**Hand-over after the customer visit**

The customer runs its own handling and deburring cells and repairs them itself. Its robots need several tools per shift, and today a fitter swaps them by hand. It wants a pneumatic robot tool changer: one half stays on the robot, and each tool keeps its own half in a stand. We expect to sell 600 sets a year.

- Tool mass up to 25 kg, centre of gravity up to 80 mm beyond the tool's mounting face. The robot adds up to 1 g to gravity.
- Locking force 2,300 N at 5.5 bar. It must stand 230 N m about the wrist axis.
- Plant air is filtered, 4 to 7 bar. Picking up must still work at 4 bar.
- If the lock's air fails, the tool stays on.
- The robot may stop 2.5 mm short, 1 mm to the side and half a degree askew.
- The tool returns to within 0.02 mm.
- Eight air lines for the tool, on the M5 fittings the customer stocks (10 mm across).
- No more than 105 mm in diameter, 50 mm added between mounting faces, and 1 kg for both halves.
- Tools carry the ISO 9409-1-63-4-M6 pattern. On the robot side the customer makes an adapter for each wrist, with a 40 H7 centre, and drills the rest to our drawing.
- No electrics now, but leave two places on the sides for signal modules.
- About 200 changes a day, in oil mist and dust.
- Its fitters want to replace worn parts on the bench within half an hour, with hand tools.

Price aim: €900 for a set. Extra tool halves should cost under a third of that, because most robots will have four or five.

**Design reasoning**

## What the joint has to carry

The tool weighs 25 × 9.81 = 245 N, or 490 N at 2 g. With its centre of gravity 80 mm beyond a tool half 21 mm thick, the lever to the joint is 101 mm, which gives 49.5 N m. If part of the load also pulls along the axis, the worst direction is equal to 52 N m at the edge of the joint. The 230 N m about the wrist axis is a separate case and needs positive location, not friction.

Two cases set the lock. At 5.5 bar it must clamp with 2,300 N. At 4 bar it must lift 245 N across a 2.5 mm gap. After that it must hold with no air at all.

## Getting 2,300 N from a small piston

A piston that pulls on hooks directly needs 2,300 / 0.55 = 4,180 mm², a 73 mm bore. Inside 105 mm that leaves 16 mm a side for ports and mounting screws, and the hooks let go when the air does. A spring would cure that, but it needs height.

I use wedges instead. A 46 mm piston drives a cam between six 8 mm balls. The balls move out through a boss and wedge under a ring in the tool half. The piston gives 1,662 mm² × 0.55 = 914 N, or about 874 N after the seals.

The cam's locking cone is 12° and the ring's seats clamp at 45°. With greased friction of 0.07 (4°), each newton on the cam gives (1/tan 16° − 0.07) / (tan 49° + 0.07) = 2.8 N of clamping. That makes 2,450 N.

The price aim settles where the lock goes. Every moving part sits in the robot half, so the tool half is one body, one ring, screws and dowels.

## Reaching across the gap

The balls move from 17.2 to 19.55 mm off the axis, about 2.4 mm. A plain 12° cone would need 11 mm of stroke for that, and 45° seats alone would lift the tool less than 2.4 mm. So both wedges have two slopes. The cam starts with a 25° entry cone, and each seat has a steeper 23° facet that lifts 1 / tan 23° = 2.4 mm for each millimetre outward.

On these slopes the gain is about 0.58, so lifting takes 245 / 0.58 = 420 N. With the seals it stays under 470 N, and 4 bar gives 665 N.

The lock stroke is 9.5 mm of an available 10.8 mm. The last 1.3 mm moves the balls another 0.28 mm, for tolerance and wear.

## Holding without air

A 12° cone is steeper than the friction angle, so a loaded ring pushes the cam back when pressure is lost. A ridge with a 20° back slope stands in front of the locking cone. The balls settle 0.25 mm deep behind it and the cam stops there. The tool should then sag, by an estimated 0.5 mm, but stay on. The ridge takes 1.55 mm of the cam's length, while a spring would have to fit in the 3 mm left under the 50 mm limit.

## Steel where it touches, aluminium elsewhere

A solid steel block 92.5 mm across and 47 mm high weighs 2.5 kg. Even half hollow it breaks the 1 kg limit. Aluminium alone won't carry ball contacts. Both bodies are therefore 7075-T6, hard anodised, with inserts of hardened 420 stainless: the ball cage in the robot half and the locking ring in the tool half. The aluminium faces stand back 0.1 mm each, so the halves close steel on steel.

The cam is 100Cr6 at 62 HRC, because the balls bear on it at points. The piston is 303 stainless, and its stem runs in a phosphor bronze bush.

At 600 sets a year, dies and castings don't pay. The metal pieces are turned from bar or rod, then milled and drilled as needed. The hardened ones are ground only on their fits and working faces. Only the air bushings, 4,800 a year, get a mould.

## Keeping the stack to 47 mm

The drawn-back cam sits inside a dome on the cage, and the piston is a cup that passes over this dome. The 4.2 mm deep cup saves that much height against a flat piston with the same rim. The piston's crown is only 2 mm thick, so a 28 mm pad backs it. The pad enters a pocket in the cover, partly inside the spigot that centres the adapter.

## Centring and torque

The boss enters first. Its 1.9 mm chamfer and the pins' rounded noses gather the sideways error, and 0.1 mm of play in the 5.3 mm thick ring allows about 1° of tilt. Two pins with a 1:6 taper then fix the position and the rotation, with 0.01 mm of play. They stand at 90° and 285°, so a tool goes on one way only.

At a 31 mm radius, 230 N m puts about 3,700 N on each pin, or 3,700 / 15.9 = 233 MPa of shear at the 4.5 mm root. Two hardened 5 mm dowels in each further joint carry the torque on to the tool body and to the robot's adapter, at under 200 MPa of shear.

## Eight lines across the joint

Each line enters an M5 port in the rim, turns to the face and crosses through a nitrile bushing into a conical seat. Closing pushes the bushing's lip back 0.75 mm. A face O-ring of 1.5 mm cord squeezed 20% has only 0.3 mm to give, so it would leak when the joint sags 0.5 mm. The bushing keeps 0.25 mm. Two more ports on the robot half feed the lock.

Hoses end at these ports. There are no cables. A flat and a channel on each half have two M3 threads each for signal modules.

## Bought parts, assembly and repair

Bought parts are the balls, O-rings, dowels, screws and the booster.

The bush is pressed into the cage, and the piston's stem goes through it. The balls go in from inside, and one M5 screw fixes the cam while a 24 mm spanner holds the piston's pad. This cartridge slides into the master body from the coupling side and takes two M3 screws. The pins, cover and bushings follow. Six M4 × 35 from the coupling side clamp cage, body and cover to the adapter.

For repair, the six M4 release the master, and two M3 release the cartridge with the balls, cam, piston and their seals. A worn pin is then driven out from behind. Bushings are changed from the face.

## Check against the brief

- **Locking force:** 2,450 N calculated with grease. At a friction of 0.10 it falls to about 2,000 N, which misses the 2,300 N. Regreasing is part of the upkeep, but the miss stays open: at that friction the piston has to grow to about 50 mm. To be tested.
- **25 kg lifted at 4 bar:** under 470 N of 665 N, greased. To be tested.
- **Tipping at 2 g:** 52 N m. The tool half tips about its edge at 2,300 × 0.0347 = 80 N m, or at about 61 N m at 4 bar, greased. With a friction of 0.10 that falls to about 50 N m at 4 bar, and pressure in the tool's air lines takes off a little more, so the joint can open. Each robot half therefore comes with a booster, fitted ahead of the lock's valve, which keeps the lock's air at 5.5 bar or more. That gives 2,000 × 0.0347 = 69 N m at that friction but adds to the price. To be tested on 4 bar plant air with poor grease.
- **230 N m:** the steel is sized for it in shear. The bending of the robot dowels across the 4 mm cover, the dowel seats in the aluminium, and the tool's own joint with its single 6 mm dowel, are to be worked out, then tested.
- **Air failure:** the ridge is there to hold the tool, with sag and some rocking. That it does so at 2 g isn't shown: the balls' loads on the ridge as the tool tips have to be worked out. To be tested.
- **Approach errors:** the geometry allows 3 mm, 1.9 mm and about 1°. To be tested.
- **Return within 0.02 mm:** 0.01 mm of pin play. To be tested.
- **Size:** 92.5 mm across and 47 mm between mounting faces. The limits are 105 and 50 mm: met, not counting the air fittings, which stand out from the rim. These pass 105 mm if they are longer than 7 mm outside their spot faces, so the customer has to say whether they count.
- **Mass:** about 0.85 kg, an estimate to be weighed.
- **Air lines, M5 fittings and module places:** eight M5 ports for the tool and two module places on each half, met. The 10.5 mm spot faces take round 10 mm fittings; for a 10 mm hexagon, 11.5 mm over its corners, they must grow. Tightness at 7 bar is to be tested.
- **Tool pattern:** met for tools with a solid spigot up to 6.5 mm long. The cam comes within 6.9 mm of the tool's face, which leaves such a spigot 0.4 mm of clearance; a longer one needs a 32 mm bore. A tool half 18 mm thick would save 3 mm of height but take a solid spigot of only 3.5 mm. On the robot side, the cover's 39.98 mm spigot fits the adapter's 40 H7 centre: met.
- **200 changes a day:** to be tested. Each ball presses on the cam with about 530 N at 5.5 bar, an estimated 4.7 GPa, and 5.1 GPa at 7 bar, which is above the usual static limit for balls. The balls can dent the cam, and this stays open: the lock needs larger balls, or grooves in the cam that fit them, before release.
- **Oil mist and dust:** nitrile, anodising and stainless steel suit the oil. The cam and the balls rely on their grease. Wear in dust is to be tested.
- **Half-hour repair:** to be tested.
- **Price:** not costed, so neither €900 for a set nor under €300 for an extra tool half is shown. The simple tool half, bar stock and small steel inserts help; both halves and the booster need quotes.

With no sensor, the changer can't report that it is locked, and a loose tool could fall on someone. The robot half must signal by air that a tool is locked on, and the robot may take no tool away without that signal. This need is missed. The signal has to tell the lock stroke of 9.5 mm from the 10.8 mm that the piston travels with no tool, and the valve for that is still to be worked out. Ten ports fill the rim, so a place for the signal's port that leaves both module places free is still to be found.

The model that follows doesn't have this signal, and release waits for it.

design.py (build123d, millimetres) builds the pieces and their assembly, and ends with product, the parts list, where each made piece names the folder of its shop programs. Its other words: bodies: what moves as one, the first standing still; joins: how the copies of a body hold; joints: a tree, each at 0 in the pose drawn; after: joints that move first; loose: taken away before the rest moves; stops: copies that meet at the end of a range; followers: pushed along until they touch; order: each copy with the way it comes from, and how far; show: about six seconds of the product at work; stands: false if it is held, hung or bolted down; mounted: what a wall, door or bench holds; pushed: stays until it is moved on; part_of: the larger machine; carries: the load of its use; yearly: how many are made in a year; spec: the ratings, loads, sizes and flows of such a product; turn: leaves its place by turning; drives: what moves each axis; tools: tool points with their payload.

FILE: design.py
"""Pneumatic robot tool changer for 25 kg: a master plate with a six-ball lock, and its tool plate.

Every piece is built about the centre line Z. In both halves z = 0 is the coupling plane:
the master lies above it and the tool plate below.
"""
import math

from build123d import *


# ---- Both bodies
BODY_D = 92.5
BODY_H = 17
FACE_GAP = 0.1  # the aluminium stands back, so that the halves close steel on steel
EDGE, LEAD_IN, PILOT_LEAD = 0.2, 0.3, 0.6
FLAT_X = -37.7
SEAT_D = 70  # H7 recess for flange, ring and cover
PILOT_D = SEAT_D - 0.04
NOTCH_ANGLES, NOTCH_W, NOTCH_DEPTH, NOTCH_R = (220, 320), 2, 3, 44
MOUNT_R, MOUNT_ANGLES = 30.5, range(0, 360, 60)
HOLE_R = 31  # circle of pins, dowels and screws
MODULE_M, MODULE_THREAD, MODULE_Z = 3, 5, 8.3  # two screws in each side face hold a signal module
MODULE_FLAT_Y, MODULE_CHANNEL_Y = 20, 12
PITCH = {3: 0.5, 4: 0.7, 5: 0.8, 6: 1}
CLEAR_D = {3: 3.4, 4: 4.5, 5: 5.5}
RUN_OUT = 2  # drilled depth under a blind thread

# ---- Air passages: M5 x 0.8 ports with a spot face for the fitting's gasket
AIR_ANGLES = (50, 70, 110, 130, 230, 250, 270, 310)
AIR_R, AIR_D = 40.6, 3
PORT_Z, PORT_M, PORT_THREAD, PORT_DEPTH, PORT_MOUTH = 10.7, 5, 5.5, 7, 6.2
SPOT_D, SPOT_R = 10.5, 45.5
LOCK_ANGLE = 290  # port A
UNLOCK_ANGLE = 90  # port B
FEED_R, FEED_D = 24.6, 1.5  # risers from ports A and B to the ends of the cylinder
RISER_A_Z = PORT_Z + AIR_D / 4  # where port A's riser has broken into its feed hole
SLOT_FROM = 21  # slots in cage and cover lead on from the risers to the piston

# ---- Master body
MASTER_SIDE_X, MASTER_EAR_X, MASTER_CHANNEL_W, LIP_T = 38.7, 44.3, 16.5, 2
EAR_HOLE_X, EAR_HOLE_Y, EAR_HOLE_D = 42.3, 10.5, 1.5
SOCKET_D, SOCKET_DEPTH = 7, 3.2  # for the bushings
SOCKET_GROOVE_D, SOCKET_GROOVE_W = 8, 1.2  # at the socket's floor, for the bushing's bead
CYLINDER_D, CYLINDER_TOP = 46, 22  # fine bored, hard anodised and polished to Ra 0.2
COLLAR_D, COLLAR_TOP = 73, 25  # carries the cylinder on behind the ports and pilots the cover
SEAL_LEAD, SEAL_LEAD_R = 1.4, 0.5  # 20 degree lead-in at the cage's end, wider than the piston's O-ring

# ---- O-rings and their grooves: the face seals are squeezed 20% and the sliding ones 13%
CORD, GROOVE_W, GROOVE_DEPTH, STEM_GLAND = 1.5, 2, 1.2, 1.3
PISTON_CORD, PISTON_GROOVE_W, PISTON_GLAND = 2, 2.5, 1.75
FACE_RING_D, PISTON_RING_D, STEM_RING_D = 51.5, CYLINDER_D - 2 * PISTON_GLAND, 11.5  # the rings' bores
FACE_GROOVE_R = 26.3

# ---- Ball cage
FLANGE_T = 5
BOSS_D, BOSS_H, BOSS_CHAMFER, BOSS_BORE = 42.9, 11.3, 1.9, 32  # the boss's play in the ring lets the halves meet 1 degree askew
RELIEF_W, RELIEF_RAMP, RELIEF_DEPTH = 1.2, 0.6, 0.3  # grinding relief at the boss's root
MOUNT_D, MOUNT_SINK_D = 4.8, 9.4  # for the user's six ISO 10642 M4 x 35, which go into the robot's adapter
CAGE_SCREW_ANGLES, CAGE_SCREW_BORE = (150, 330), 5.8
CAGE_SCREW_M, CAGE_SCREW_L, CAGE_SCREW_Z, CAGE_THREAD = 3, 8, 3.5, 8
DOME_D, DOME_Z = 37.2, 10.2  # houses the drawn-back cam
WEB_Z, WEB_FILLET = 7.9, 0.5
BALL_D, BALL_Z, BALL_ANGLES = 8, -5.4, range(0, 360, 60)
BALL_OUT = 20.2  # a ball's centre when it lies against the lip of its hole
BALL_HOLE_D, LIP_ANGLE = 8.1, 14
LIP_FROM = BALL_OUT + (BALL_D / 2 / math.cos(math.radians(LIP_ANGLE)) - BALL_HOLE_D / 2) / math.tan(math.radians(LIP_ANGLE))

# ---- Stem bush: pressed into the web down to its flange, it guides and seals the stem and stops the piston
BUSH_D, BUSH_PRESS, BUSH_LEAD, BUSH_FLANGE_D = 17, 0.04, 0.1, 20
BUSH_Z, BUSH_TOP, STEM_GROOVE_Z = 4, 11, 5.8

# ---- Alignment pins: pressed in from the face, through the whole flange; their tapers seat in the ring's
PIN_ANGLES = (90, 285)  # not opposite, so that the tool goes on one way only
PIN_D, PIN_L, PIN_TAPER, PIN_NOSE = 4.5, 10, 6, 0.7  # the taper is 1:6
PIN_PRESS, PIN_PLAY = 0.02, 0.01
PIN_HOLE_D = 4.2  # the ring's hole under its taper seat
PIN_SEAT_H = (PIN_D - PIN_HOLE_D) * PIN_TAPER

# ---- Dowels, ISO 8734, hardened: two in each joint carry the torque; they aren't opposite, so each joint goes together one way only
DOWEL_D, DOWEL_L, ROBOT_DOWEL_L, DOWEL_LEAD, DOWEL_LEAD_ANGLE = 5, 12, 18, 0.8, 15
DOWEL_PRESS, DOWEL_PLAY, COVER_DOWEL_PLAY = 0.02, 0.01, 0.03
DOWEL_DEPTH, KNOCK_OUT_D = 8.5, 2.5  # each is pressed into its body down to a floor with a vent
DOWEL_SOCKET = DOWEL_L - DOWEL_DEPTH + 0.3  # ground into the backs of flange and ring
MASTER_DOWEL_ANGLES, TOOL_DOWEL_ANGLES, SIGHT_D = (210, 35), (150, 345), 4  # the first socket of each pair has a sight hole to the face
ROBOT_DOWEL_ANGLES = (15, 165)  # these pass through the cover into the robot's adapter

# ---- Cam, drawn back: entry cone, fail-safe ridge, locking cone and a land that runs in the boss's bore
CAM_Z, CAM_FACE_D, CAM_NOSE, CAM_SINK_D = -3.3, 27.8, 1, 12.4  # its nose lets the balls sink well inside the boss
ENTRY_H, ENTRY_ANGLE, CONE_ANGLE = 3.5, 25, 12
RIDGE_H, RIDGE_ANGLE = 1.55, 20  # if the air fails, the balls lie 0.25 deep behind the ridge and hold the cam
CREST_BLEND, WAIST_BLEND = 2, 1
CAM_R, CAM_BACK, CAM_EDGE = (BOSS_BORE - 0.05) / 2, WEB_Z - 0.1, 0.4  # the land takes the balls' side thrust
CAM_ROOM_D, CAM_ROOM_Z = 23, BUSH_Z - 0.3  # clears the stem bush
VENT_R, VENT_ANGLE, VENT_D = 9.3, 180, 3  # vents the room behind the cam
CAM_H = CAM_BACK - CAM_Z
CREST_R, CREST_Z = CAM_FACE_D / 2 + ENTRY_H * math.tan(math.radians(ENTRY_ANGLE)), CAM_Z + ENTRY_H
WAIST_R, WAIST_Z = CREST_R - RIDGE_H * math.tan(math.radians(RIDGE_ANGLE)), CREST_Z + RIDGE_H
LAND_Z = WAIST_Z + (CAM_R - WAIST_R) / math.tan(math.radians(CONE_ANGLE))

# ---- Piston, drawn back: a cup over the cage's dome, guided by its skirt, the stem bush and the cam's land
STROKE, LOCK_STROKE = 10.8, 9.5  # it locks short of its stop: the rest takes up tolerance and wear
PISTON_D, PISTON_Z, CROWN_T = CYLINDER_D - 0.1, BUSH_TOP + STROKE, 2
SKIRT_BORE, SKIRT_LAND = DOME_D + 0.8, 1.2
SKIRT_Z = STEM_GROOVE_Z + GROOVE_W / 2 + STROKE  # the stem's O-ring never runs on the milled root inside the cup
PAD_D, PAD_H, PAD_FLATS = 28, 3, 24  # the pad backs the thin crown; a spanner on its flats holds the piston while the cam screw is turned
STEM_BORE, STEM_D, STEM_Z, STEM_THREAD = 12, 11.8, 0.8, 10
STEM_ROOT_D = STEM_D + 0.1  # runs in the bush, and keeps the cup's cutter off the sealing face
CAM_SOCKET_D, STEM_TIP_D, STEM_LEAD = 11, 10.98, 1.2  # the tip pilots the cam; the cone behind it leads the O-ring on
CAM_SCREW_M, CAM_SCREW_L = 5, 12
CROWN_Z = PISTON_Z + CROWN_T
PAD_TOP = CROWN_Z + PAD_H

# ---- Cover, which is the face toward the robot
COVER_D = SEAT_D - 0.08  # a turned slip fit; the two robot dowels fix the cover more closely
COVER_T, COVER_ROOM_D, COVER_ROOM_Z, COVER_POCKET_D = 4, CYLINDER_D + 1, CROWN_Z + 0.2, PAD_D + 2
COVER_SCREW_ANGLES, COVER_SCREW_M, COVER_SCREW_L = range(45, 360, 90), 3, 10
COVER_SINK_D, COVER_THREAD = 7, 7
SPIGOT_D, SPIGOT_H = 39.98, 4  # for a 40 H7 centre in the robot's adapter, as in ISO 9409-1-63

# ---- Air bushing
BUSHING_HEAD_D, BUSHING_LIP_D, BUSHING_H = 7.6, 5.8, 1.8  # the seat pushes the lip back 0.75, 15% of the bushing's length
BUSHING_D, BUSHING_BORE, BEAD_D, BUSHING_LEAD = 7.3, 3.8, 7.9, 0.7

# ---- Tool body and locking ring
TOOL_SIDE_X, TOOL_EAR_X, TOOL_CHANNEL_W = 39.3, 43.5, 29
AIR_SEAT_D = 7.5
ROOM_D, ROOM_Z, ROOM_BLEND = 52, -13, 0.8
PIN_ROOM_D, PIN_ROOM_Z = 4.5, -11
# The face toward the tool is ISO 9409-1-63-4-M6: a 40 H7 centre, four M6 and a 6 H7 dowel hole on 63
# The cam comes down into that centre: a tool's spigot is 6.5 long at most, or has a bore of 32
TOOL_BORE, TOOL_MOUNT_R, TOOL_MOUNT_M, TOOL_MOUNT_ANGLES = 40, 31.5, 6, range(30, 360, 90)
TOOL_LOCATOR_D, TOOL_LOCATOR_ANGLE = 6, TOOL_MOUNT_ANGLES[1] + 45
TOOL_FACE_D, TOOL_H = 72, BODY_H + 4  # the face stands proud of the body, to keep a tool's spigot clear of the cam
RING_T, RING_BORE, RING_MOUTH = 5.3, 43, 0.5
RING_SCREW_ANGLES, RING_SCREW_M = range(15, 360, 60), 4
RING_SCREW_L, RING_SCREW_BORE, RING_SCREW_Z = 10, 8, -10.6
BALL_SEAT_D, BALL_SEAT_ANGLE = 8.2, 45
PICK_UP_ANGLE = 23  # a facet at each seat's upper end lets the balls lift 25 kg across a gap of 3 mm
KNEE_FROM_BALL, KNEE_BLEND = 0.35, 1  # where the facet meets the clamping slope

TILT, CROSSING_Z, CROSSING_TO_FACE = 55, 72.5, 5
APPROACH = 20  # the straight way in, once the halves are in line

# ---- Materials and ratings
ALUMINIUM, PISTON_STEEL, BRONZE, RUBBER = "aluminium 7075-T6", "stainless steel 303", "phosphor bronze", "rubber NBR"
HARD_STEEL, HARDNESS = "stainless steel 420", 55
BEARING_STEEL, CAM_HARDNESS = "bearing steel 100Cr6", 62  # the balls bear on the cam at points, so it is as hard as they are
BAR, BAR_MOST, PAYLOAD_KG, LOCKING_FORCE, TORQUE_NM = 5.5, 7, 25, 2300, 230


def ball_on_cone(stroke):
    """How far from Z a ball's centre lies while the locking cone bears on it."""
    angle = math.radians(CONE_ANGLE)
    return WAIST_R + (SEAT_Z + stroke - WAIST_Z) * math.tan(angle) + BALL_D / 2 / math.cos(angle)


def ball_on_nose():
    """How far from Z a ball's centre lies against the nose of the drawn-back cam."""
    centre = CAM_FACE_D / 2 - CAM_NOSE * math.tan(math.radians(45 - ENTRY_ANGLE / 2))
    return centre + math.sqrt((BALL_D / 2 + CAM_NOSE) ** 2 - (CAM_Z + CAM_NOSE - BALL_Z) ** 2)


def toward(angle, length):
    """A step in a section through Z, at this angle above the radius."""
    return Vector(length, 0, 0).rotate(Axis.Y, -angle)


SEAT_Z = BALL_Z - (BALL_HOLE_D - BALL_D) / 2  # a loaded ball lies on the floor of its hole
BALL_IN, BALL_LOCKED = ball_on_nose(), ball_on_cone(LOCK_STROKE)
KNEE = Vector(BALL_LOCKED, 0, SEAT_Z) + toward(BALL_SEAT_ANGLE, BALL_D / 2) + toward(BALL_SEAT_ANGLE + 90, KNEE_FROM_BALL)
KNEE_TURN = (BALL_SEAT_ANGLE - PICK_UP_ANGLE) / 2
TROUGH_CORNER = KNEE - toward(PICK_UP_ANGLE + KNEE_TURN, BALL_SEAT_D / 2 / math.cos(math.radians(KNEE_TURN)))  # on a seat's axis
TROUGH_BEND = BALL_SEAT_D / 2 + KNEE_BLEND
PISTON_GROOVE_Z = SKIRT_Z + SKIRT_LAND + PISTON_GROOVE_W / 2
COVER_TOP = CYLINDER_TOP + COVER_T


def polar(radius, angle, z=0):
    return radius * math.cos(math.radians(angle)), radius * math.sin(math.radians(angle)), z


def from_above(radius, angles, z):
    """Places for holes that go down from the height z."""
    return [Location(polar(radius, angle, z)) for angle in angles]


def from_below(radius, angles, z):
    """Places for holes that go up from the height z."""
    return [Location(polar(radius, angle, z), (180, 0, 0)) for angle in angles]


def from_rim(radius, angles, z):
    """Places for holes that go in toward the centre line."""
    return [Location(Plane(polar(radius, angle, z), z_dir=polar(1, angle))) for angle in angles]


def module_places(side_x, z):
    """Places for the module screws, in the flat and between the ears."""
    return [Location(Plane((x, side * y, z), z_dir=(x, 0, 0)))
            for x, y in ((FLAT_X, MODULE_FLAT_Y), (side_x, MODULE_CHANNEL_Y)) for side in (-1, 1)]


def section(points):
    """Half a section through Z, from (radius, z) corners."""
    with BuildSketch(Plane.XZ, mode=Mode.PRIVATE) as sketch:
        Polygon(*points, align=None)
    return sketch.sketch


def bored(points):
    """The room that a stepped hole takes, from its (radius, z) corners, mouth first."""
    with BuildPart(mode=Mode.PRIVATE) as room:
        revolve(section([(0, points[0][1]), *points, *([(0, points[-1][1])] if points[-1][0] else [])]), Axis.Z)
    return room.part


def drill_point(d):
    return d / 2 / math.tan(math.radians(59))


def drilled(d, depth, mouth=0):
    """A drilled hole down from z = 0, with the drill's point and a 90 degree mouth."""
    top = [(mouth / 2, 0), (d / 2, (d - mouth) / 2)] if mouth else [(d / 2, 0)]
    return bored([*top, (d / 2, -depth), (0, -depth - drill_point(d))])


def through(d, depth, mouth=0, far_mouth=0):
    """A through hole down from z = 0, countersunk at one end or both."""
    top = [(mouth / 2, 0), (d / 2, (d - mouth) / 2)] if mouth else [(d / 2, 0)]
    end = [(d / 2, (far_mouth - d) / 2 - depth), (far_mouth / 2, -depth)] if far_mouth else [(d / 2, -depth)]
    return bored(top + end)


def tapped(m, thread, depth, mouth=0):
    """A blind tapped hole down from z = 0."""
    core = m - PITCH[m]
    top = [(mouth / 2, 0), (m / 2, (m - mouth) / 2)] if mouth else [(m / 2, 0)]
    return bored([*top, (m / 2, -thread), (core / 2, -thread), (core / 2, -depth), (0, -depth - drill_point(core))])


def dowel_seat(wall):
    """A dowel's press seat down from z = 0, with its floor and the vent that goes on through the wall."""
    seat = (DOWEL_D - DOWEL_PRESS) / 2
    return bored([(seat + LEAD_IN, 0), (seat, -LEAD_IN), (seat, -DOWEL_DEPTH), (KNOCK_OUT_D / 2, -DOWEL_DEPTH), (KNOCK_OUT_D / 2, -wall)])


def dowel_socket():
    """The ground blind hole that takes a dowel's free end, down from z = 0."""
    return through(DOWEL_D + DOWEL_PLAY, DOWEL_SOCKET, DOWEL_D + 2 * LEAD_IN)


def cut_sides(ear_x, side_x, channel_w):
    """The flat, the ears' tips and the channel between the ears."""
    with Locations((FLAT_X, 0, 0)):
        Box(BODY_D, BODY_D, BODY_D, align=(Align.MAX, Align.CENTER, Align.CENTER), mode=Mode.SUBTRACT)
    for x, width in ((ear_x, BODY_D), (side_x, channel_w)):
        with Locations((x, 0, 0)):
            Box(BODY_D, width, BODY_D, align=(Align.MIN, Align.CENTER, Align.CENTER), mode=Mode.SUBTRACT)


def cut_ports(angles, z):
    with Locations(*from_rim(SPOT_R, angles, z)):
        Cylinder(SPOT_D / 2, BODY_D / 2 - SPOT_R + 1, align=(Align.CENTER, Align.CENTER, Align.MIN), mode=Mode.SUBTRACT)
        add(tapped(PORT_M, PORT_THREAD, PORT_DEPTH, PORT_MOUTH), mode=Mode.SUBTRACT)


def radial_slots(inner, outer, angles, width, z):
    with BuildSketch(Plane.XY.offset(z), mode=Mode.PRIVATE) as sketch:
        for angle in angles:
            with Locations(polar((inner + outer) / 2, angle)):
                SlotCenterToCenter(outer - inner, width, rotation=angle)
    return sketch.sketch


def notches(z):
    """The two rim notches, which line up when the halves meet."""
    return radial_slots(NOTCH_R, BODY_D / 2 + NOTCH_W, NOTCH_ANGLES, NOTCH_W, z)


def outlines(body, *heights):
    """The outer edges of a body's faces at these heights."""
    faces = body.faces().filter_by(Plane.XY)
    return [edge for z in heights for edge in faces.filter_by_position(Axis.Z, z - 0.01, z + 0.01).sort_by(SortBy.AREA)[-1].outer_wire().edges()]


def circle_at(part, radius, z):
    return part.edges().filter_by(GeomType.CIRCLE).filter_by(lambda edge: math.dist((edge.radius, edge.arc_center.Z), (radius, z)) < 0.01)


def face_groove(z0, z1):
    inner, outer = FACE_GROOVE_R - GROOVE_W / 2, FACE_GROOVE_R + GROOVE_W / 2
    return section([(inner, z0), (outer, z0), (outer, z1), (inner, z1)])


def feed_slot(angle, z):
    """Joins a riser to the cylinder on one side and to the face O-ring's groove on the other."""
    return radial_slots(SLOT_FROM, FACE_GROOVE_R - GROOVE_W / 2, [angle], FEED_D, z)


def make_master_body():
    """The lock's cylinder, with ten ports round its rim."""
    rim, collar, seat, bore = BODY_D / 2, COLLAR_D / 2, SEAT_D / 2, CYLINDER_D / 2
    with BuildPart() as body:
        revolve(section([
            (seat + LEAD_IN, FACE_GAP), (rim, FACE_GAP), (rim, BODY_H), (collar, BODY_H), (collar, COLLAR_TOP - LEAD_IN),
            (collar - LEAD_IN, COLLAR_TOP), (seat + LEAD_IN, COLLAR_TOP), (seat, COLLAR_TOP - LEAD_IN),
            (seat, CYLINDER_TOP), (bore + EDGE, CYLINDER_TOP), (bore, CYLINDER_TOP - EDGE),
            (bore, FLANGE_T + SEAL_LEAD), (bore + SEAL_LEAD_R, FLANGE_T), (seat, FLANGE_T), (seat, FACE_GAP + LEAD_IN)]), Axis.Z)
        cut_sides(MASTER_EAR_X, MASTER_SIDE_X, MASTER_CHANNEL_W)
        # The room for the module leaves the ears as thin lips
        with Locations((MASTER_SIDE_X, 0, FACE_GAP + LIP_T)):
            Box(BODY_D, BODY_D, BODY_H, align=(Align.MIN, Align.CENTER, Align.MIN), mode=Mode.SUBTRACT)
        extrude(notches(FACE_GAP), NOTCH_DEPTH, mode=Mode.SUBTRACT)
        chamfer(outlines(body, FACE_GAP, BODY_H), LEAD_IN)
        with Locations(*[(EAR_HOLE_X, y, FACE_GAP + LIP_T) for y in (-EAR_HOLE_Y, EAR_HOLE_Y)]):
            add(through(EAR_HOLE_D, LIP_T), mode=Mode.SUBTRACT)
        # Eight passages from the rim to the bushings' sockets
        cut_ports((*AIR_ANGLES, LOCK_ANGLE, UNLOCK_ANGLE), PORT_Z)
        with Locations(*from_below(AIR_R, AIR_ANGLES, FACE_GAP)):
            add(through(SOCKET_D, SOCKET_DEPTH, SOCKET_D + 2 * EDGE), mode=Mode.SUBTRACT)
            add(drilled(BUSHING_BORE, PORT_Z - FACE_GAP), mode=Mode.SUBTRACT)
        with Locations(*from_above(AIR_R, AIR_ANGLES, FACE_GAP + SOCKET_DEPTH)):
            add(through(SOCKET_GROOVE_D, SOCKET_GROOVE_W), mode=Mode.SUBTRACT)
        # Port A rises to the top of the piston and port B drops to its underside
        with Locations(*from_rim(SPOT_R, (LOCK_ANGLE, UNLOCK_ANGLE), PORT_Z)):
            add(drilled(AIR_D, SPOT_R - FEED_R), mode=Mode.SUBTRACT)
        with Locations(*from_above(FEED_R, [LOCK_ANGLE], CYLINDER_TOP)):
            add(drilled(FEED_D, CYLINDER_TOP - RISER_A_Z), mode=Mode.SUBTRACT)
        with Locations(*from_below(FEED_R, [UNLOCK_ANGLE], FLANGE_T)):
            add(drilled(FEED_D, PORT_Z - FLANGE_T), mode=Mode.SUBTRACT)
        # Holes for mounting screws, cage screws, dowels, cover screws and modules
        wall = CYLINDER_TOP - FLANGE_T
        with Locations(*from_below(MOUNT_R, MOUNT_ANGLES, FLANGE_T)):
            add(through(MOUNT_D, wall), mode=Mode.SUBTRACT)
        with Locations(*from_below(HOLE_R, CAGE_SCREW_ANGLES, FLANGE_T)):
            add(tapped(CAGE_SCREW_M, CAGE_THREAD, CAGE_THREAD + RUN_OUT, CAGE_SCREW_M + 2 * EDGE), mode=Mode.SUBTRACT)
        with Locations(*from_below(HOLE_R, MASTER_DOWEL_ANGLES, FLANGE_T), *from_above(HOLE_R, ROBOT_DOWEL_ANGLES, CYLINDER_TOP)):
            add(dowel_seat(wall), mode=Mode.SUBTRACT)
        with Locations(*from_above(HOLE_R, COVER_SCREW_ANGLES, CYLINDER_TOP)):
            add(tapped(COVER_SCREW_M, COVER_THREAD, COVER_THREAD + RUN_OUT, COVER_SCREW_M + 2 * EDGE), mode=Mode.SUBTRACT)
        with Locations(*module_places(MASTER_SIDE_X, MODULE_Z)):
            add(tapped(MODULE_M, MODULE_THREAD, MODULE_THREAD + RUN_OUT, MODULE_M + 2 * EDGE), mode=Mode.SUBTRACT)
    return body.part


def make_ball_cage():
    """Flange, hollow boss and the dome whose web closes the cylinder."""
    flange, boss, dome, bore, bush = PILOT_D / 2, BOSS_D / 2, DOME_D / 2, BOSS_BORE / 2, BUSH_D / 2
    with BuildPart() as cage:
        revolve(section([
            (bore + LEAD_IN, -BOSS_H), (boss - BOSS_CHAMFER, -BOSS_H), (boss, BOSS_CHAMFER - BOSS_H),
            (boss, -RELIEF_W), (boss - RELIEF_DEPTH, RELIEF_RAMP - RELIEF_W), (boss - RELIEF_DEPTH, 0),
            (flange, 0), (flange, FLANGE_T - PILOT_LEAD), (flange - PILOT_LEAD, FLANGE_T),
            (dome, FLANGE_T), (dome, DOME_Z - PILOT_LEAD), (dome - PILOT_LEAD, DOME_Z),
            (bush + LEAD_IN, DOME_Z), (bush, DOME_Z - LEAD_IN), (bush, WEB_Z), (bore, WEB_Z), (bore, LEAD_IN - BOSS_H)]), Axis.Z)
        fillet(circle_at(cage, bore, WEB_Z) + circle_at(cage, dome, FLANGE_T), WEB_FILLET)
        # Each ball's hole narrows at its outer end, so the ball stays in
        lip = boss + 1 - LIP_FROM
        with Locations(*from_rim(LIP_FROM, BALL_ANGLES, BALL_Z)):
            add(bored([(BALL_HOLE_D / 2 - lip * math.tan(math.radians(LIP_ANGLE)), lip), (BALL_HOLE_D / 2, 0),
                       (BALL_HOLE_D / 2, bore - 2 - LIP_FROM)]), mode=Mode.SUBTRACT)
        with Locations(*from_below(MOUNT_R, MOUNT_ANGLES, 0)):
            add(through(MOUNT_D, FLANGE_T, MOUNT_SINK_D), mode=Mode.SUBTRACT)
        with Locations(*from_below(HOLE_R, CAGE_SCREW_ANGLES, 0)):
            add(through(CAGE_SCREW_BORE, CAGE_SCREW_Z), mode=Mode.SUBTRACT)
            add(through(CLEAR_D[CAGE_SCREW_M], FLANGE_T), mode=Mode.SUBTRACT)
        with Locations(*from_above(HOLE_R, MASTER_DOWEL_ANGLES, FLANGE_T)):
            add(dowel_socket(), mode=Mode.SUBTRACT)
        with Locations(*from_below(HOLE_R, MASTER_DOWEL_ANGLES[:1], 0)):
            add(through(SIGHT_D, FLANGE_T, SIGHT_D + 2 * EDGE), mode=Mode.SUBTRACT)
        with Locations(*from_below(HOLE_R, PIN_ANGLES, 0)):
            add(through(PIN_D, FLANGE_T, PIN_D + 2 * EDGE), mode=Mode.SUBTRACT)
        revolve(face_groove(FLANGE_T - GROOVE_DEPTH, FLANGE_T), Axis.Z, mode=Mode.SUBTRACT)
        extrude(feed_slot(UNLOCK_ANGLE, FLANGE_T), -GROOVE_DEPTH, mode=Mode.SUBTRACT)
    return cage.part


def bush_flank():
    """The stem bush's lead, press seat and flange, from its lower end."""
    lead, seat = BUSH_D / 2 - BUSH_LEAD, (BUSH_D + BUSH_PRESS) / 2
    return [(lead - LEAD_IN, BUSH_Z), (lead, BUSH_Z + LEAD_IN), (lead, WEB_Z - PILOT_LEAD), (seat, WEB_Z), (seat, DOME_Z),
            (BUSH_FLANGE_D / 2, DOME_Z), (BUSH_FLANGE_D / 2, BUSH_TOP)]


def make_stem_bush():
    bore, groove = STEM_BORE / 2, STEM_D / 2 + STEM_GLAND
    low, high = STEM_GROOVE_Z - GROOVE_W / 2, STEM_GROOVE_Z + GROOVE_W / 2
    with BuildPart() as bush:
        revolve(section([
            *bush_flank(), (bore + LEAD_IN, BUSH_TOP), (bore, BUSH_TOP - LEAD_IN),
            (bore, high), (groove, high), (groove, low), (bore, low), (bore, BUSH_Z)]), Axis.Z)
    return bush.part


def cam_flank():
    """The corners of the cam's working outline, from its face to its back."""
    return [(CAM_FACE_D / 2, CAM_Z), (CREST_R, CREST_Z), (WAIST_R, WAIST_Z), (CAM_R, LAND_Z),
            (CAM_R, CAM_BACK - CAM_EDGE), (CAM_R - CAM_EDGE, CAM_BACK)]


def make_cam():
    hole, socket, room = CLEAR_D[CAM_SCREW_M] / 2, CAM_SOCKET_D / 2, CAM_ROOM_D / 2
    with BuildPart() as cam:
        revolve(section([
            (CAM_SINK_D / 2, CAM_Z), *cam_flank(), (room, CAM_BACK), (room, CAM_ROOM_Z), (socket + LEAD_IN, CAM_ROOM_Z),
            (socket, CAM_ROOM_Z - LEAD_IN), (socket, STEM_Z), (hole, STEM_Z), (hole, CAM_Z + CAM_SINK_D / 2 - hole)]), Axis.Z)
        for corner, radius in zip(cam_flank(), (CAM_NOSE, CREST_BLEND, WAIST_BLEND)):
            fillet(circle_at(cam, *corner), radius)
        fillet(circle_at(cam, room, CAM_ROOM_Z) + circle_at(cam, socket, STEM_Z), WEB_FILLET)
        with Locations(*from_below(VENT_R, [VENT_ANGLE], CAM_Z)):
            add(through(VENT_D, CAM_H), mode=Mode.SUBTRACT)
    return cam.part


def stem_flank():
    """The stem's pilot, the O-ring's lead-in and the sealing face, from the tip to the cup."""
    tip, stem, lead = STEM_TIP_D / 2, STEM_D / 2, CAM_ROOM_Z - LEAD_IN
    return [(tip - WEB_FILLET, STEM_Z), (tip, STEM_Z + WEB_FILLET), (tip, lead), (stem, lead + STEM_LEAD), (stem, SKIRT_Z)]


def make_piston():
    rim, root, skirt, pad = PISTON_D / 2, PISTON_RING_D / 2, SKIRT_BORE / 2, PAD_D / 2
    low, high = PISTON_GROOVE_Z - PISTON_GROOVE_W / 2, PISTON_GROOVE_Z + PISTON_GROOVE_W / 2
    with BuildPart() as piston:
        revolve(section([
            (0, STEM_Z), *stem_flank(), (STEM_ROOT_D / 2, SKIRT_Z), (STEM_ROOT_D / 2, PISTON_Z), (skirt, PISTON_Z), (skirt, SKIRT_Z),
            (rim - EDGE, SKIRT_Z), (rim, SKIRT_Z + EDGE), (rim, low), (root, low), (root, high), (rim, high),
            (rim, CROWN_Z - LEAD_IN), (rim - LEAD_IN, CROWN_Z), (pad, CROWN_Z),
            (pad, PAD_TOP - LEAD_IN), (pad - LEAD_IN, PAD_TOP), (0, PAD_TOP)]), Axis.Z)
        with Locations((0, 0, CROWN_Z)), PolarLocations(PAD_FLATS / 2, 2):
            Box(PAD_D, PAD_D, PAD_H, align=(Align.MIN, Align.CENTER, Align.MIN), mode=Mode.SUBTRACT)
        with Locations(*from_below(0, [0], STEM_Z)):
            add(tapped(CAM_SCREW_M, STEM_THREAD, STEM_THREAD + RUN_OUT, CAM_SCREW_M + 2 * LEAD_IN), mode=Mode.SUBTRACT)
    return piston.part


def make_cover():
    """Closes the cylinder, stops the piston and pilots the master on the robot's adapter."""
    rim, spigot, room, pocket = COVER_D / 2, SPIGOT_D / 2, COVER_ROOM_D / 2, COVER_POCKET_D / 2
    with BuildPart() as cover:
        revolve(section([
            (0, PAD_TOP), (pocket, PAD_TOP), (pocket, COVER_ROOM_Z), (room, COVER_ROOM_Z), (room, CYLINDER_TOP),
            (rim - LEAD_IN, CYLINDER_TOP), (rim, CYLINDER_TOP + LEAD_IN), (rim, COVER_TOP - LEAD_IN),
            (rim - LEAD_IN, COVER_TOP), (spigot, COVER_TOP),
            (spigot, COVER_TOP + SPIGOT_H - PILOT_LEAD), (spigot - PILOT_LEAD, COVER_TOP + SPIGOT_H),
            (0, COVER_TOP + SPIGOT_H)]), Axis.Z)
        revolve(face_groove(CYLINDER_TOP, CYLINDER_TOP + GROOVE_DEPTH), Axis.Z, mode=Mode.SUBTRACT)
        extrude(feed_slot(LOCK_ANGLE, CYLINDER_TOP), GROOVE_DEPTH, mode=Mode.SUBTRACT)
        with Locations(*from_above(MOUNT_R, MOUNT_ANGLES, COVER_TOP)):
            add(through(MOUNT_D, COVER_T), mode=Mode.SUBTRACT)
        with Locations(*from_above(HOLE_R, COVER_SCREW_ANGLES, COVER_TOP)):
            add(through(CLEAR_D[COVER_SCREW_M], COVER_T, COVER_SINK_D), mode=Mode.SUBTRACT)
        with Locations(*from_below(HOLE_R, ROBOT_DOWEL_ANGLES, CYLINDER_TOP)):
            add(through(DOWEL_D + COVER_DOWEL_PLAY, COVER_T, DOWEL_D + 2 * LEAD_IN), mode=Mode.SUBTRACT)
    return cover.part


def pin_flank():
    """An alignment pin's taper and press seat, from its nose to its foot; the taper runs into the seat without a step."""
    seat = (PIN_D + PIN_PRESS) / 2
    return [((PIN_D - PIN_PLAY - PIN_L / PIN_TAPER) / 2, -PIN_L), (seat, (PIN_PRESS + PIN_PLAY) * PIN_TAPER),
            (seat, FLANGE_T - LEAD_IN), (seat - EDGE / 2, FLANGE_T)]


def make_alignment_pin():
    with BuildPart() as pin:
        revolve(section([(0, -PIN_L), *pin_flank(), (0, FLANGE_T)]), Axis.Z)
        fillet(circle_at(pin, *pin_flank()[0]), PIN_NOSE)
    return pin.part


def make_air_bushing():
    """Its bead snaps into the socket's groove; its lip is squeezed into the tool plate's seat as the halves close."""
    head, shank, bead, bore = BUSHING_HEAD_D / 2, BUSHING_D / 2, BEAD_D / 2, BUSHING_BORE / 2
    shoulder = SOCKET_DEPTH - SOCKET_GROOVE_W
    with BuildPart() as bushing:
        revolve(section([
            (bore, -BUSHING_H), (BUSHING_LIP_D / 2, -BUSHING_H), (head, 0), (shank, 0), (shank, shoulder), (bead, shoulder),
            (bead, SOCKET_DEPTH - BUSHING_LEAD), (bead - BUSHING_LEAD, SOCKET_DEPTH), (bore, SOCKET_DEPTH)]), Axis.Z)
    return bushing.part


def make_tool_body():
    rim, face, seat, room, bore = BODY_D / 2, TOOL_FACE_D / 2, SEAT_D / 2, ROOM_D / 2, TOOL_BORE / 2
    with BuildPart() as body:
        revolve(section([
            (seat + LEAD_IN, -FACE_GAP), (rim, -FACE_GAP), (rim, -BODY_H), (face, -BODY_H), (face, -TOOL_H),
            (bore + PILOT_LEAD, -TOOL_H), (bore, PILOT_LEAD - TOOL_H),
            (bore, ROOM_Z), (room, ROOM_Z), (room, -RING_T), (seat, -RING_T), (seat, -FACE_GAP - LEAD_IN)]), Axis.Z)
        fillet(circle_at(body, room, ROOM_Z), ROOM_BLEND)
        cut_sides(TOOL_EAR_X, TOOL_SIDE_X, TOOL_CHANNEL_W)
        extrude(notches(-FACE_GAP), -NOTCH_DEPTH, mode=Mode.SUBTRACT)
        chamfer(outlines(body, -FACE_GAP, -BODY_H), LEAD_IN)
        # Eight passages from the conical seats to the rim
        cut_ports(AIR_ANGLES, -PORT_Z)
        with Locations(*from_above(AIR_R, AIR_ANGLES, -FACE_GAP)):
            add(drilled(AIR_D, PORT_Z - FACE_GAP, AIR_SEAT_D), mode=Mode.SUBTRACT)
        # Holes under the ring, in the face toward the tool and for the modules
        wall = TOOL_H - RING_T
        with Locations(*from_above(HOLE_R, PIN_ANGLES, -RING_T)):
            add(drilled(PIN_ROOM_D, -RING_T - PIN_ROOM_Z), mode=Mode.SUBTRACT)
        with Locations(*from_above(HOLE_R, TOOL_DOWEL_ANGLES, -RING_T)):
            add(dowel_seat(wall), mode=Mode.SUBTRACT)
        with Locations(*from_below(HOLE_R, RING_SCREW_ANGLES, -TOOL_H)):
            add(through(RING_SCREW_BORE, TOOL_H + RING_SCREW_Z), mode=Mode.SUBTRACT)
            add(through(CLEAR_D[RING_SCREW_M], wall), mode=Mode.SUBTRACT)
        with Locations(*from_below(TOOL_MOUNT_R, TOOL_MOUNT_ANGLES, -TOOL_H)):
            add(through(TOOL_MOUNT_M, wall, TOOL_MOUNT_M + 2 * LEAD_IN), mode=Mode.SUBTRACT)
        with Locations(*from_below(TOOL_MOUNT_R, [TOOL_LOCATOR_ANGLE], -TOOL_H)):
            add(through(TOOL_LOCATOR_D, wall, TOOL_LOCATOR_D + 2 * LEAD_IN), mode=Mode.SUBTRACT)
        with Locations(*module_places(TOOL_SIDE_X, -MODULE_Z)):
            add(tapped(MODULE_M, MODULE_THREAD, MODULE_THREAD + RUN_OUT, MODULE_M + 2 * EDGE), mode=Mode.SUBTRACT)
    return body.part


def ball_seat():
    """A trough of two blended slopes: pushed outward, the ball picks the ring up on one and clamps it on the other."""
    start, end = TROUGH_CORNER + toward(BALL_SEAT_ANGLE - 90, BALL_D), TROUGH_CORNER + toward(PICK_UP_ANGLE + 90, BALL_D)
    with BuildPart(mode=Mode.PRIVATE) as trough:
        with BuildLine():
            FilletPolyline(start, TROUGH_CORNER, end, radius=TROUGH_BEND)
        with BuildSketch(Plane(start, x_dir=toward(BALL_SEAT_ANGLE, -1), z_dir=TROUGH_CORNER - start)):
            Circle(BALL_SEAT_D / 2)
        sweep()
    return trough.part


def pin_seat():
    """A pin's taper seat in the ring, and the hole under it."""
    return [(PIN_D / 2, 0), (PIN_HOLE_D / 2, -PIN_SEAT_H), (PIN_HOLE_D / 2, -RING_T)]


def make_locking_ring():
    rim, bore = PILOT_D / 2, RING_BORE / 2
    with BuildPart() as ring:
        revolve(section([
            (bore + RING_MOUTH, 0), (rim - LEAD_IN, 0), (rim, -LEAD_IN), (rim, PILOT_LEAD - RING_T),
            (rim - PILOT_LEAD, -RING_T), (bore, -RING_T), (bore, -RING_MOUTH)]), Axis.Z)
        with Locations(*[Rot(0, 0, angle) for angle in BALL_ANGLES]):
            add(ball_seat(), mode=Mode.SUBTRACT)
        with Locations(*from_below(HOLE_R, RING_SCREW_ANGLES, -RING_T)):
            add(through(RING_SCREW_M, RING_T, RING_SCREW_M + 2 * EDGE), mode=Mode.SUBTRACT)
        with Locations(*from_above(HOLE_R, PIN_ANGLES, 0)):
            add(bored(pin_seat()), mode=Mode.SUBTRACT)
            add(through(PIN_HOLE_D, RING_T, PIN_D + 2 * EDGE), mode=Mode.SUBTRACT)
        with Locations(*from_below(HOLE_R, TOOL_DOWEL_ANGLES, -RING_T)):
            add(dowel_socket(), mode=Mode.SUBTRACT)
        with Locations(*from_above(HOLE_R, TOOL_DOWEL_ANGLES[:1], 0)):
            add(through(SIGHT_D, RING_T, SIGHT_D + 2 * LEAD_IN), mode=Mode.SUBTRACT)
    return ring.part


# ---- Standard parts
def make_ball():
    with BuildPart() as ball:
        Sphere(BALL_D / 2)
    return ball.part


def make_o_ring(bore, cord=CORD):
    with BuildPart() as ring:
        Torus((bore + cord) / 2, cord / 2)
    return ring.part


def make_dowel(length):
    """ISO 8734."""
    shank, end = DOWEL_D / 2, DOWEL_D / 2 - DOWEL_LEAD * math.tan(math.radians(DOWEL_LEAD_ANGLE))
    with BuildPart() as dowel:
        revolve(section([(0, 0), (end, 0), (shank, DOWEL_LEAD), (shank, length - DOWEL_LEAD), (end, length), (0, length)]), Axis.Z)
    return dowel.part


def hex_socket(across_flats, z):
    with BuildSketch(Plane.XY.offset(z), mode=Mode.PRIVATE) as sketch:
        RegularPolygon(across_flats / 2, 6, major_radius=False)
    return sketch.sketch


def make_cap_screw(m, length):
    """ISO 4762."""
    head, key = {3: (5.5, 2.5), 4: (7, 3)}[m]
    with BuildPart() as screw:
        revolve(section([
            (0, -length), (0.39 * m, -length), (m / 2, 0.12 * m - length), (m / 2, 0), (head / 2, 0),
            (head / 2, 0.9 * m), (0.45 * head, m), (0, m)]), Axis.Z)
        extrude(hex_socket(key, m), -0.55 * m, mode=Mode.SUBTRACT)
    return screw.part


def sunk_head_d(m):
    return 2.24 * m


def make_sunk_screw(m, length):
    """ISO 10642."""
    head, key = sunk_head_d(m), {3: 2, 5: 3}[m]
    with BuildPart() as screw:
        revolve(section([
            (0, -length), (0.4 * m, -length), (m / 2, 0.1 * m - length), (m / 2, (m - head) / 2), (head / 2, 0), (0, 0)]), Axis.Z)
        extrude(hex_socket(key, 0), -0.44 * m, mode=Mode.SUBTRACT)
    return screw.part

TOOL = Location((0, 0, TOOL_H))
MASTER = Location((0, 0, CROSSING_Z), (-TILT, 0, 0)) * Location((0, 0, -CROSSING_TO_FACE))
BLACK_BUSHINGS = (130, 310)
GREY_BUSHINGS = [angle for angle in AIR_ANGLES if angle not in BLACK_BUSHINGS]

if __name__ == "__main__":
    ball, pin, bushing, face_ring = make_ball(), make_alignment_pin(), make_air_bushing(), make_o_ring(FACE_RING_D)
    ring_screw, cage_screw = make_cap_screw(RING_SCREW_M, RING_SCREW_L), make_cap_screw(CAGE_SCREW_M, CAGE_SCREW_L)
    cover_screw, cam_screw = make_sunk_screw(COVER_SCREW_M, COVER_SCREW_L), make_sunk_screw(CAM_SCREW_M, CAM_SCREW_L)
    ring_dowel, master_dowel, robot_dowel = make_dowel(DOWEL_L), make_dowel(DOWEL_L), make_dowel(ROBOT_DOWEL_L)
    cover_screw_z = COVER_TOP - (COVER_SINK_D - sunk_head_d(COVER_SCREW_M)) / 2
    cam_screw_z = CAM_Z + (CAM_SINK_D - sunk_head_d(CAM_SCREW_M)) / 2
    assembly = Compound(children=[
        TOOL * make_tool_body(),  # Tool body-1
        TOOL * make_locking_ring(),  # Locking ring-1
        *[TOOL * place * ring_dowel for place in from_above(HOLE_R, TOOL_DOWEL_ANGLES, -RING_T - DOWEL_DEPTH)],  # Ring dowel
        *[TOOL * place * ring_screw for place in from_below(HOLE_R, RING_SCREW_ANGLES, RING_SCREW_Z)],  # Ring screw
        MASTER * make_master_body(),  # Master body-1
        MASTER * make_ball_cage(),  # Ball cage-1
        MASTER * make_stem_bush(),  # Stem bush-1
        MASTER * make_cover(),  # Cover-1
        MASTER * make_piston(),  # Piston-1
        MASTER * make_cam(),  # Cam-1
        MASTER * from_below(0, [0], cam_screw_z)[0] * cam_screw,  # Cam screw-1
        *[MASTER * place * ball for place in from_above(BALL_OUT, BALL_ANGLES, BALL_Z)],  # Ball
        *[MASTER * place * pin for place in from_above(HOLE_R, PIN_ANGLES, 0)],  # Alignment pin
        *[MASTER * place * bushing for place in from_above(AIR_R, BLACK_BUSHINGS, FACE_GAP)],  # Air bushing
        *[MASTER * place * bushing for place in from_above(AIR_R, GREY_BUSHINGS, FACE_GAP)],  # Grey air bushing
        *[MASTER * place * master_dowel for place in from_below(HOLE_R, MASTER_DOWEL_ANGLES, FLANGE_T + DOWEL_DEPTH)],  # Master dowel
        *[MASTER * place * robot_dowel for place in from_above(HOLE_R, ROBOT_DOWEL_ANGLES, CYLINDER_TOP - DOWEL_DEPTH)],  # Robot dowel
        *[MASTER * place * cage_screw for place in from_below(HOLE_R, CAGE_SCREW_ANGLES, CAGE_SCREW_Z)],  # Cage screw
        *[MASTER * place * cover_screw for place in from_above(HOLE_R, COVER_SCREW_ANGLES, cover_screw_z)],  # Cover screw
        MASTER * Location((0, 0, PISTON_GROOVE_Z)) * make_o_ring(PISTON_RING_D, PISTON_CORD),  # Piston O-ring-1
        MASTER * Location((0, 0, STEM_GROOVE_Z)) * make_o_ring(STEM_RING_D),  # Stem O-ring-1
        MASTER * Location((0, 0, FLANGE_T - GROOVE_DEPTH / 2)) * face_ring,  # Face O-ring-1
        MASTER * Location((0, 0, CYLINDER_TOP + GROOVE_DEPTH / 2)) * face_ring,  # Face O-ring-2
    ])


def at(radius, angle, z):
    """A point of the master, where it stands in the product."""
    return list((MASTER * Location(polar(radius, angle, z))).position)


def way(radius, angle, z):
    """A direction of the master."""
    return list(Vector(at(radius, angle, z)) - MASTER.position)


def copies(name, angles):
    return [f"{name}-{k + 1}" for k in range(len(angles))]


def torque_on(pair, angles, half, z):
    """The rated torque about Z, shared by a pair of pins or dowels."""
    return [{"on": copy, "newtons": round(1000 * TORQUE_NM / HOLE_R / len(pair)), "at": list((half * Location(polar(HOLE_R, angle, z))).position),
             "way": list((half * Location(polar(1, angle + 90))).position - half.position)} for copy, angle in zip(pair, angles)]


def air_way(start, end, bore):
    return {"of": "air", "bar": BAR_MOST, "in": start, "out": end, "bore": bore}


UP, DOWN = way(0, 0, 1), way(0, 0, -1)
BALLS = [(f"ball {k + 1}", f"Ball-{k + 1}", angle) for k, angle in enumerate(BALL_ANGLES)]
BALLS_IN = {name: BALL_IN - BALL_OUT for name, _, _ in BALLS}
BUSHINGS = copies("Air bushing", BLACK_BUSHINGS) + copies("Grey air bushing", GREY_BUSHINGS)
PINS, RING_SCREWS = copies("Alignment pin", PIN_ANGLES), copies("Ring screw", RING_SCREW_ANGLES)
CAGE_SCREWS, COVER_SCREWS = copies("Cage screw", CAGE_SCREW_ANGLES), copies("Cover screw", COVER_SCREW_ANGLES)
RING_DOWELS, MASTER_DOWELS = copies("Ring dowel", TOOL_DOWEL_ANGLES), copies("Master dowel", MASTER_DOWEL_ANGLES)
ROBOT_DOWELS = copies("Robot dowel", ROBOT_DOWEL_ANGLES)
SWING_RISE = (CROSSING_Z - CROSSING_TO_FACE - TOOL_H - APPROACH) / 2
SWING_AT = [0, SWING_RISE / math.tan(math.radians(TILT / 2)), CROSSING_Z - SWING_RISE]
LIFT_OFF, MOUTH_GAP, BORE_GAP, SEAT_GAP = 7, 9.5, 6.5, 2
# At 5.5 bar the piston gives 914 N, less 40 N for its seals; the two greased wedges (friction 0.07) make 2,450 N of that.
# Lifting 25 kg across 3 mm takes 470 N of the 665 N that 4 bar give.
PISTON_AREA = math.pi * CYLINDER_D ** 2 / 4
BALL_FORCE = 470  # what the cam must give each ball, outward, for the rated locking force

# Supply: plant air at 4 to 7 bar. A booster keeps the lock's air at 5.5 bar or more.
# A 5/2 double solenoid valve on the robot's arm switches the lock; port A locks and port B unlocks.
# The tool lines are vented before unlocking. There are no sensors, boards or cables, and the air ends at the ports.
# All screws go in with threadlocker; the cam screw takes the low-strength kind, since it comes out to change the balls.
# Cage, piston, balls and cam go in and come out as one cartridge; a worn pin is then driven out from the flange's back.
product = {
    "name": "Pneumatic robot tool changer, 25 kg",
    "yearly": 600,
    "part_of": "industrial robot",
    "stands": False,
    "mounted": ["Cover-1"],  # the user's six M4 clamp cage, body and cover together on the robot's adapter
    "pieces": {
        "Master body": {"folder": "master_body", "material": ALUMINIUM, "finish": "black anodised"},
        "Tool body": {"folder": "tool_body", "material": ALUMINIUM, "finish": "black anodised"},
        "Cover": {"folder": "cover", "material": ALUMINIUM, "finish": "black anodised"},
        "Piston": {"folder": "piston", "material": PISTON_STEEL, "finish": "stainless steel"},
        "Ball cage": {"folder": "ball_cage", "material": HARD_STEEL, "finish": "stainless steel"},
        "Stem bush": {"folder": "stem_bush", "material": BRONZE, "finish": "bronze"},
        "Cam": {"folder": "cam", "material": BEARING_STEEL, "finish": "steel"},
        "Locking ring": {"folder": "locking_ring", "material": HARD_STEEL, "finish": "stainless steel"},
        "Alignment pin": {"folder": "alignment_pin", "material": HARD_STEEL, "finish": "stainless steel"},
        "Air bushing": {"folder": "air_bushing", "material": RUBBER, "finish": "black rubber"},
        "Grey air bushing": {"folder": "air_bushing", "material": RUBBER, "finish": "#555555 rubber"},
        "Ball": {"bought": f"BALL {BALL_D}", "finish": "chrome"},
        "Cam screw": {"bought": f"ISO10642 M{CAM_SCREW_M}x{CAM_SCREW_L}", "finish": "blackened steel"},
        "Cover screw": {"bought": f"ISO10642 M{COVER_SCREW_M}x{COVER_SCREW_L}", "finish": "blackened steel"},
        "Cage screw": {"bought": f"ISO4762 M{CAGE_SCREW_M}x{CAGE_SCREW_L}", "finish": "blackened steel"},
        "Ring screw": {"bought": f"ISO4762 M{RING_SCREW_M}x{RING_SCREW_L}", "finish": "blackened steel"},
        "Master dowel": {"bought": f"hardened dowel pin ISO 8734 {DOWEL_D} x {DOWEL_L}", "material": BEARING_STEEL, "finish": "blackened steel"},
        "Ring dowel": {"bought": f"hardened dowel pin ISO 8734 {DOWEL_D} x {DOWEL_L}", "material": BEARING_STEEL, "finish": "blackened steel"},
        "Robot dowel": {"bought": f"hardened dowel pin ISO 8734 {DOWEL_D} x {ROBOT_DOWEL_L}", "material": BEARING_STEEL, "finish": "blackened steel"},
        "Piston O-ring": {"bought": f"ORING {PISTON_RING_D}x{PISTON_CORD}", "material": RUBBER},
        "Stem O-ring": {"bought": f"ORING {STEM_RING_D}x{CORD}", "material": RUBBER},
        "Face O-ring": {"bought": f"ORING {FACE_RING_D}x{CORD}", "material": RUBBER},
    },
    "bodies": {
        "master": ["Master body-1", "Ball cage-1", "Stem bush-1", "Cover-1", *MASTER_DOWELS, *ROBOT_DOWELS, "Stem O-ring-1", *BUSHINGS,
                   *PINS, *CAGE_SCREWS, *COVER_SCREWS, "Face O-ring-1", "Face O-ring-2"],
        "tool plate": ["Tool body-1", "Locking ring-1", *RING_DOWELS, *RING_SCREWS],
        "piston": ["Piston-1", "Cam-1", "Cam screw-1", "Piston O-ring-1"],
        **{name: [copy] for name, copy, _ in BALLS},
    },
    "joins": [
        *[[copy, "Tool body-1", "press"] for copy in RING_DOWELS],
        *[[copy, "Master body-1", "press"] for copy in MASTER_DOWELS + ROBOT_DOWELS],
        *[[copy, "Ball cage-1", "press"] for copy in [*PINS, "Stem bush-1"]],
        *[[copy, "Master body-1", "snap"] for copy in BUSHINGS],
    ],
    "joints": [
        # No joint of the changer: the robot lines the halves up and closes them, and the lock then holds the plate
        {"name": "coupling", "type": "turn-slide", "on": "master", "moves": "tool plate", "at": SWING_AT, "axis": UP, "about": [-1, 0, 0],
         "range": {"slide": [0, APPROACH], "turn": [0, TILT]}, "after": {"coupling.turn": TILT, **BALLS_IN}, "loose": True},
        {"name": "lock", "type": "slide", "on": "master", "moves": "piston", "at": at(0, 0, PISTON_GROOVE_Z), "axis": DOWN,
         "range": [0, STROKE], "after": {"coupling.slide": 0}},
        *[{"name": name, "type": "slide", "on": "master", "moves": name, "at": at(BALL_OUT, angle, BALL_Z),
           "axis": way(1, angle, 0), "range": [BALL_IN - BALL_OUT, 0]} for name, _, angle in BALLS],
    ],
    "stops": [
        {"joint": "lock", "at": 0, "between": ["Piston-1", "Cover-1"]},
        {"joint": "lock", "at": STROKE, "between": ["Piston-1", "Stem bush-1"]},
        *[{"joint": name, "at": 0, "between": [copy, "Ball cage-1"]} for name, copy, _ in BALLS],
        *[{"joint": name, "at": BALL_IN - BALL_OUT, "between": [copy, "Cam-1"]} for name, copy, _ in BALLS],
    ],
    "followers": [{"joint": name, "between": [copy, "Cam-1"], "pushed": True} for name, copy, _ in BALLS],
    # The force is that of the locking stroke; the stem takes 7% off the stroke back
    "drives": [{"joint": "lock", "by": ["Master body-1", "Piston-1"], "rated": round(PISTON_AREA * BAR / 10),
                "peak": round(PISTON_AREA * BAR_MOST / 10), "speed": 50}],
    "tools": [{"on": "Ball cage-1", "at": at(0, 0, 0), "payload_kg": PAYLOAD_KG}],
    "carries": [{"on": ["Ball cage-1"], "newtons": round(PAYLOAD_KG * 9.81)}],
    "order": [
        {"put": ["Tool body-1"]},
        {"put": RING_DOWELS, "from": [0, 0, 1], "travel": 15},
        {"put": ["Locking ring-1"], "from": [0, 0, 1], "travel": 10},
        {"put": RING_SCREWS, "from": [0, 0, -1], "travel": 23},
        {"group": "piston", "steps": [
            {"put": ["Piston-1"]},
            {"put": ["Piston O-ring-1"], "from": DOWN, "travel": 6},
        ]},
        {"group": "cartridge", "steps": [
            {"put": ["Ball cage-1"]},
            {"put": ["Stem bush-1"], "from": UP, "travel": 10},
            {"put": ["Stem O-ring-1", "Face O-ring-1"], "from": UP, "travel": 10},
            {"put": ["@piston"], "from": UP, "travel": 14},
            *[{"put": [copy], "path": [way(-BALL_OUT / 2, angle, 0), way(0, 0, -12)]} for _, copy, angle in BALLS],
            {"put": ["Cam-1"], "from": DOWN, "travel": 22},
            {"put": ["Cam screw-1"], "from": DOWN, "travel": 24},
        ]},
        {"group": "cover", "steps": [
            {"put": ["Cover-1"]},
            {"put": ["Face O-ring-2"], "from": DOWN, "travel": 5},
        ]},
        {"group": "master", "steps": [
            {"put": ["Master body-1"]},
            {"put": MASTER_DOWELS, "from": DOWN, "travel": 16},
            {"put": ROBOT_DOWELS, "from": UP, "travel": 14},
            {"put": ["@cartridge"], "from": DOWN, "travel": 30},
            {"put": CAGE_SCREWS, "from": DOWN, "travel": 25},
            {"put": PINS, "from": DOWN, "travel": 18},
            {"put": ["@cover"], "from": UP, "travel": 12},
            {"put": COVER_SCREWS, "from": UP, "travel": 18},
            {"put": BUSHINGS, "from": DOWN, "travel": 18},
        ]},
        {"put": ["@master"], "from": [0, 0, 1], "travel": 30},
    ],
    "show": [
        {"move": {"coupling.turn": TILT / 5, "coupling.slide": LIFT_OFF}, "seconds": 0.3},
        {"move": {"coupling.turn": TILT}, "seconds": 0.7},
        {"move": {"coupling.slide": APPROACH - MOUTH_GAP}, "seconds": 0.2},
        {"move": {"coupling.slide": APPROACH - BORE_GAP, **BALLS_IN}, "seconds": 0.2},  # the ring's mouth pushes the balls in
        {"move": {"coupling.slide": APPROACH}, "seconds": 0.3},
        {"move": {"lock": LOCK_STROKE}, "seconds": 1.2},
        {"move": {"lock": 0}, "seconds": 0.4},
        {"move": {"coupling.slide": APPROACH - SEAT_GAP, **BALLS_IN}, "seconds": 0.2},  # and so do its seats, as it leaves
        {"move": {"coupling.slide": LIFT_OFF}, "seconds": 0.4},
        {"move": {"coupling.turn": TILT / 5}, "seconds": 0.6},
        {"move": {"coupling.turn": 0, "coupling.slide": 0}, "seconds": 0.3},
        {"move": {"lock": STROKE}, "seconds": 1.2},  # a stroke in the open: the cam drives the balls out
        {"move": {"lock": 0}, "seconds": 0.3},
    ],
    "spec": {
        "grams": 850,
        "mates": [["Master body-1", f"M{PORT_M}"], ["Tool body-1", f"M{PORT_M}"], ["Cover-1", f"PCD {2 * MOUNT_R:g}"], ["Tool body-1", f"PCD {2 * TOOL_MOUNT_R:g}"]],
        "work": [{"drive": "lock", "by": "fluid", "out": "ball 1", "travel": round(BALL_LOCKED - BALL_IN, 1),
                  "newtons": BALL_FORCE, "rated": round(PISTON_AREA * BAR / 10)}],
        "loads": [
            {"in": "Master body-1", "bar": BAR_MOST},
            {"on": "Ball cage-1", "newtons": LOCKING_FORCE, "way": DOWN, "at": at(0, 0, -BOSS_H)},
            *torque_on(PINS, PIN_ANGLES, MASTER, -PIN_SEAT_H / 2),
            *torque_on(MASTER_DOWELS, MASTER_DOWEL_ANGLES, MASTER, FLANGE_T - DOWEL_SOCKET / 2),
            *torque_on(RING_DOWELS, TOOL_DOWEL_ANGLES, TOOL, DOWEL_SOCKET / 2 - RING_T),
        ],
        "flows": [
            *[air_way(at(SPOT_R - 1, angle, PORT_Z), at(AIR_R, angle, -1), AIR_D) for angle in AIR_ANGLES],
            *[air_way(polar(AIR_R, angle, TOOL_H - 1), polar(SPOT_R - 1, angle, TOOL_H - PORT_Z), AIR_D) for angle in AIR_ANGLES],
            air_way(at(SPOT_R - 1, LOCK_ANGLE, PORT_Z), at(FEED_R, LOCK_ANGLE, CYLINDER_TOP - 1), FEED_D),
            air_way(at(SPOT_R - 1, UNLOCK_ANGLE, PORT_Z), at(FEED_R, UNLOCK_ANGLE, FLANGE_T + 1), FEED_D),
        ],
    },
}
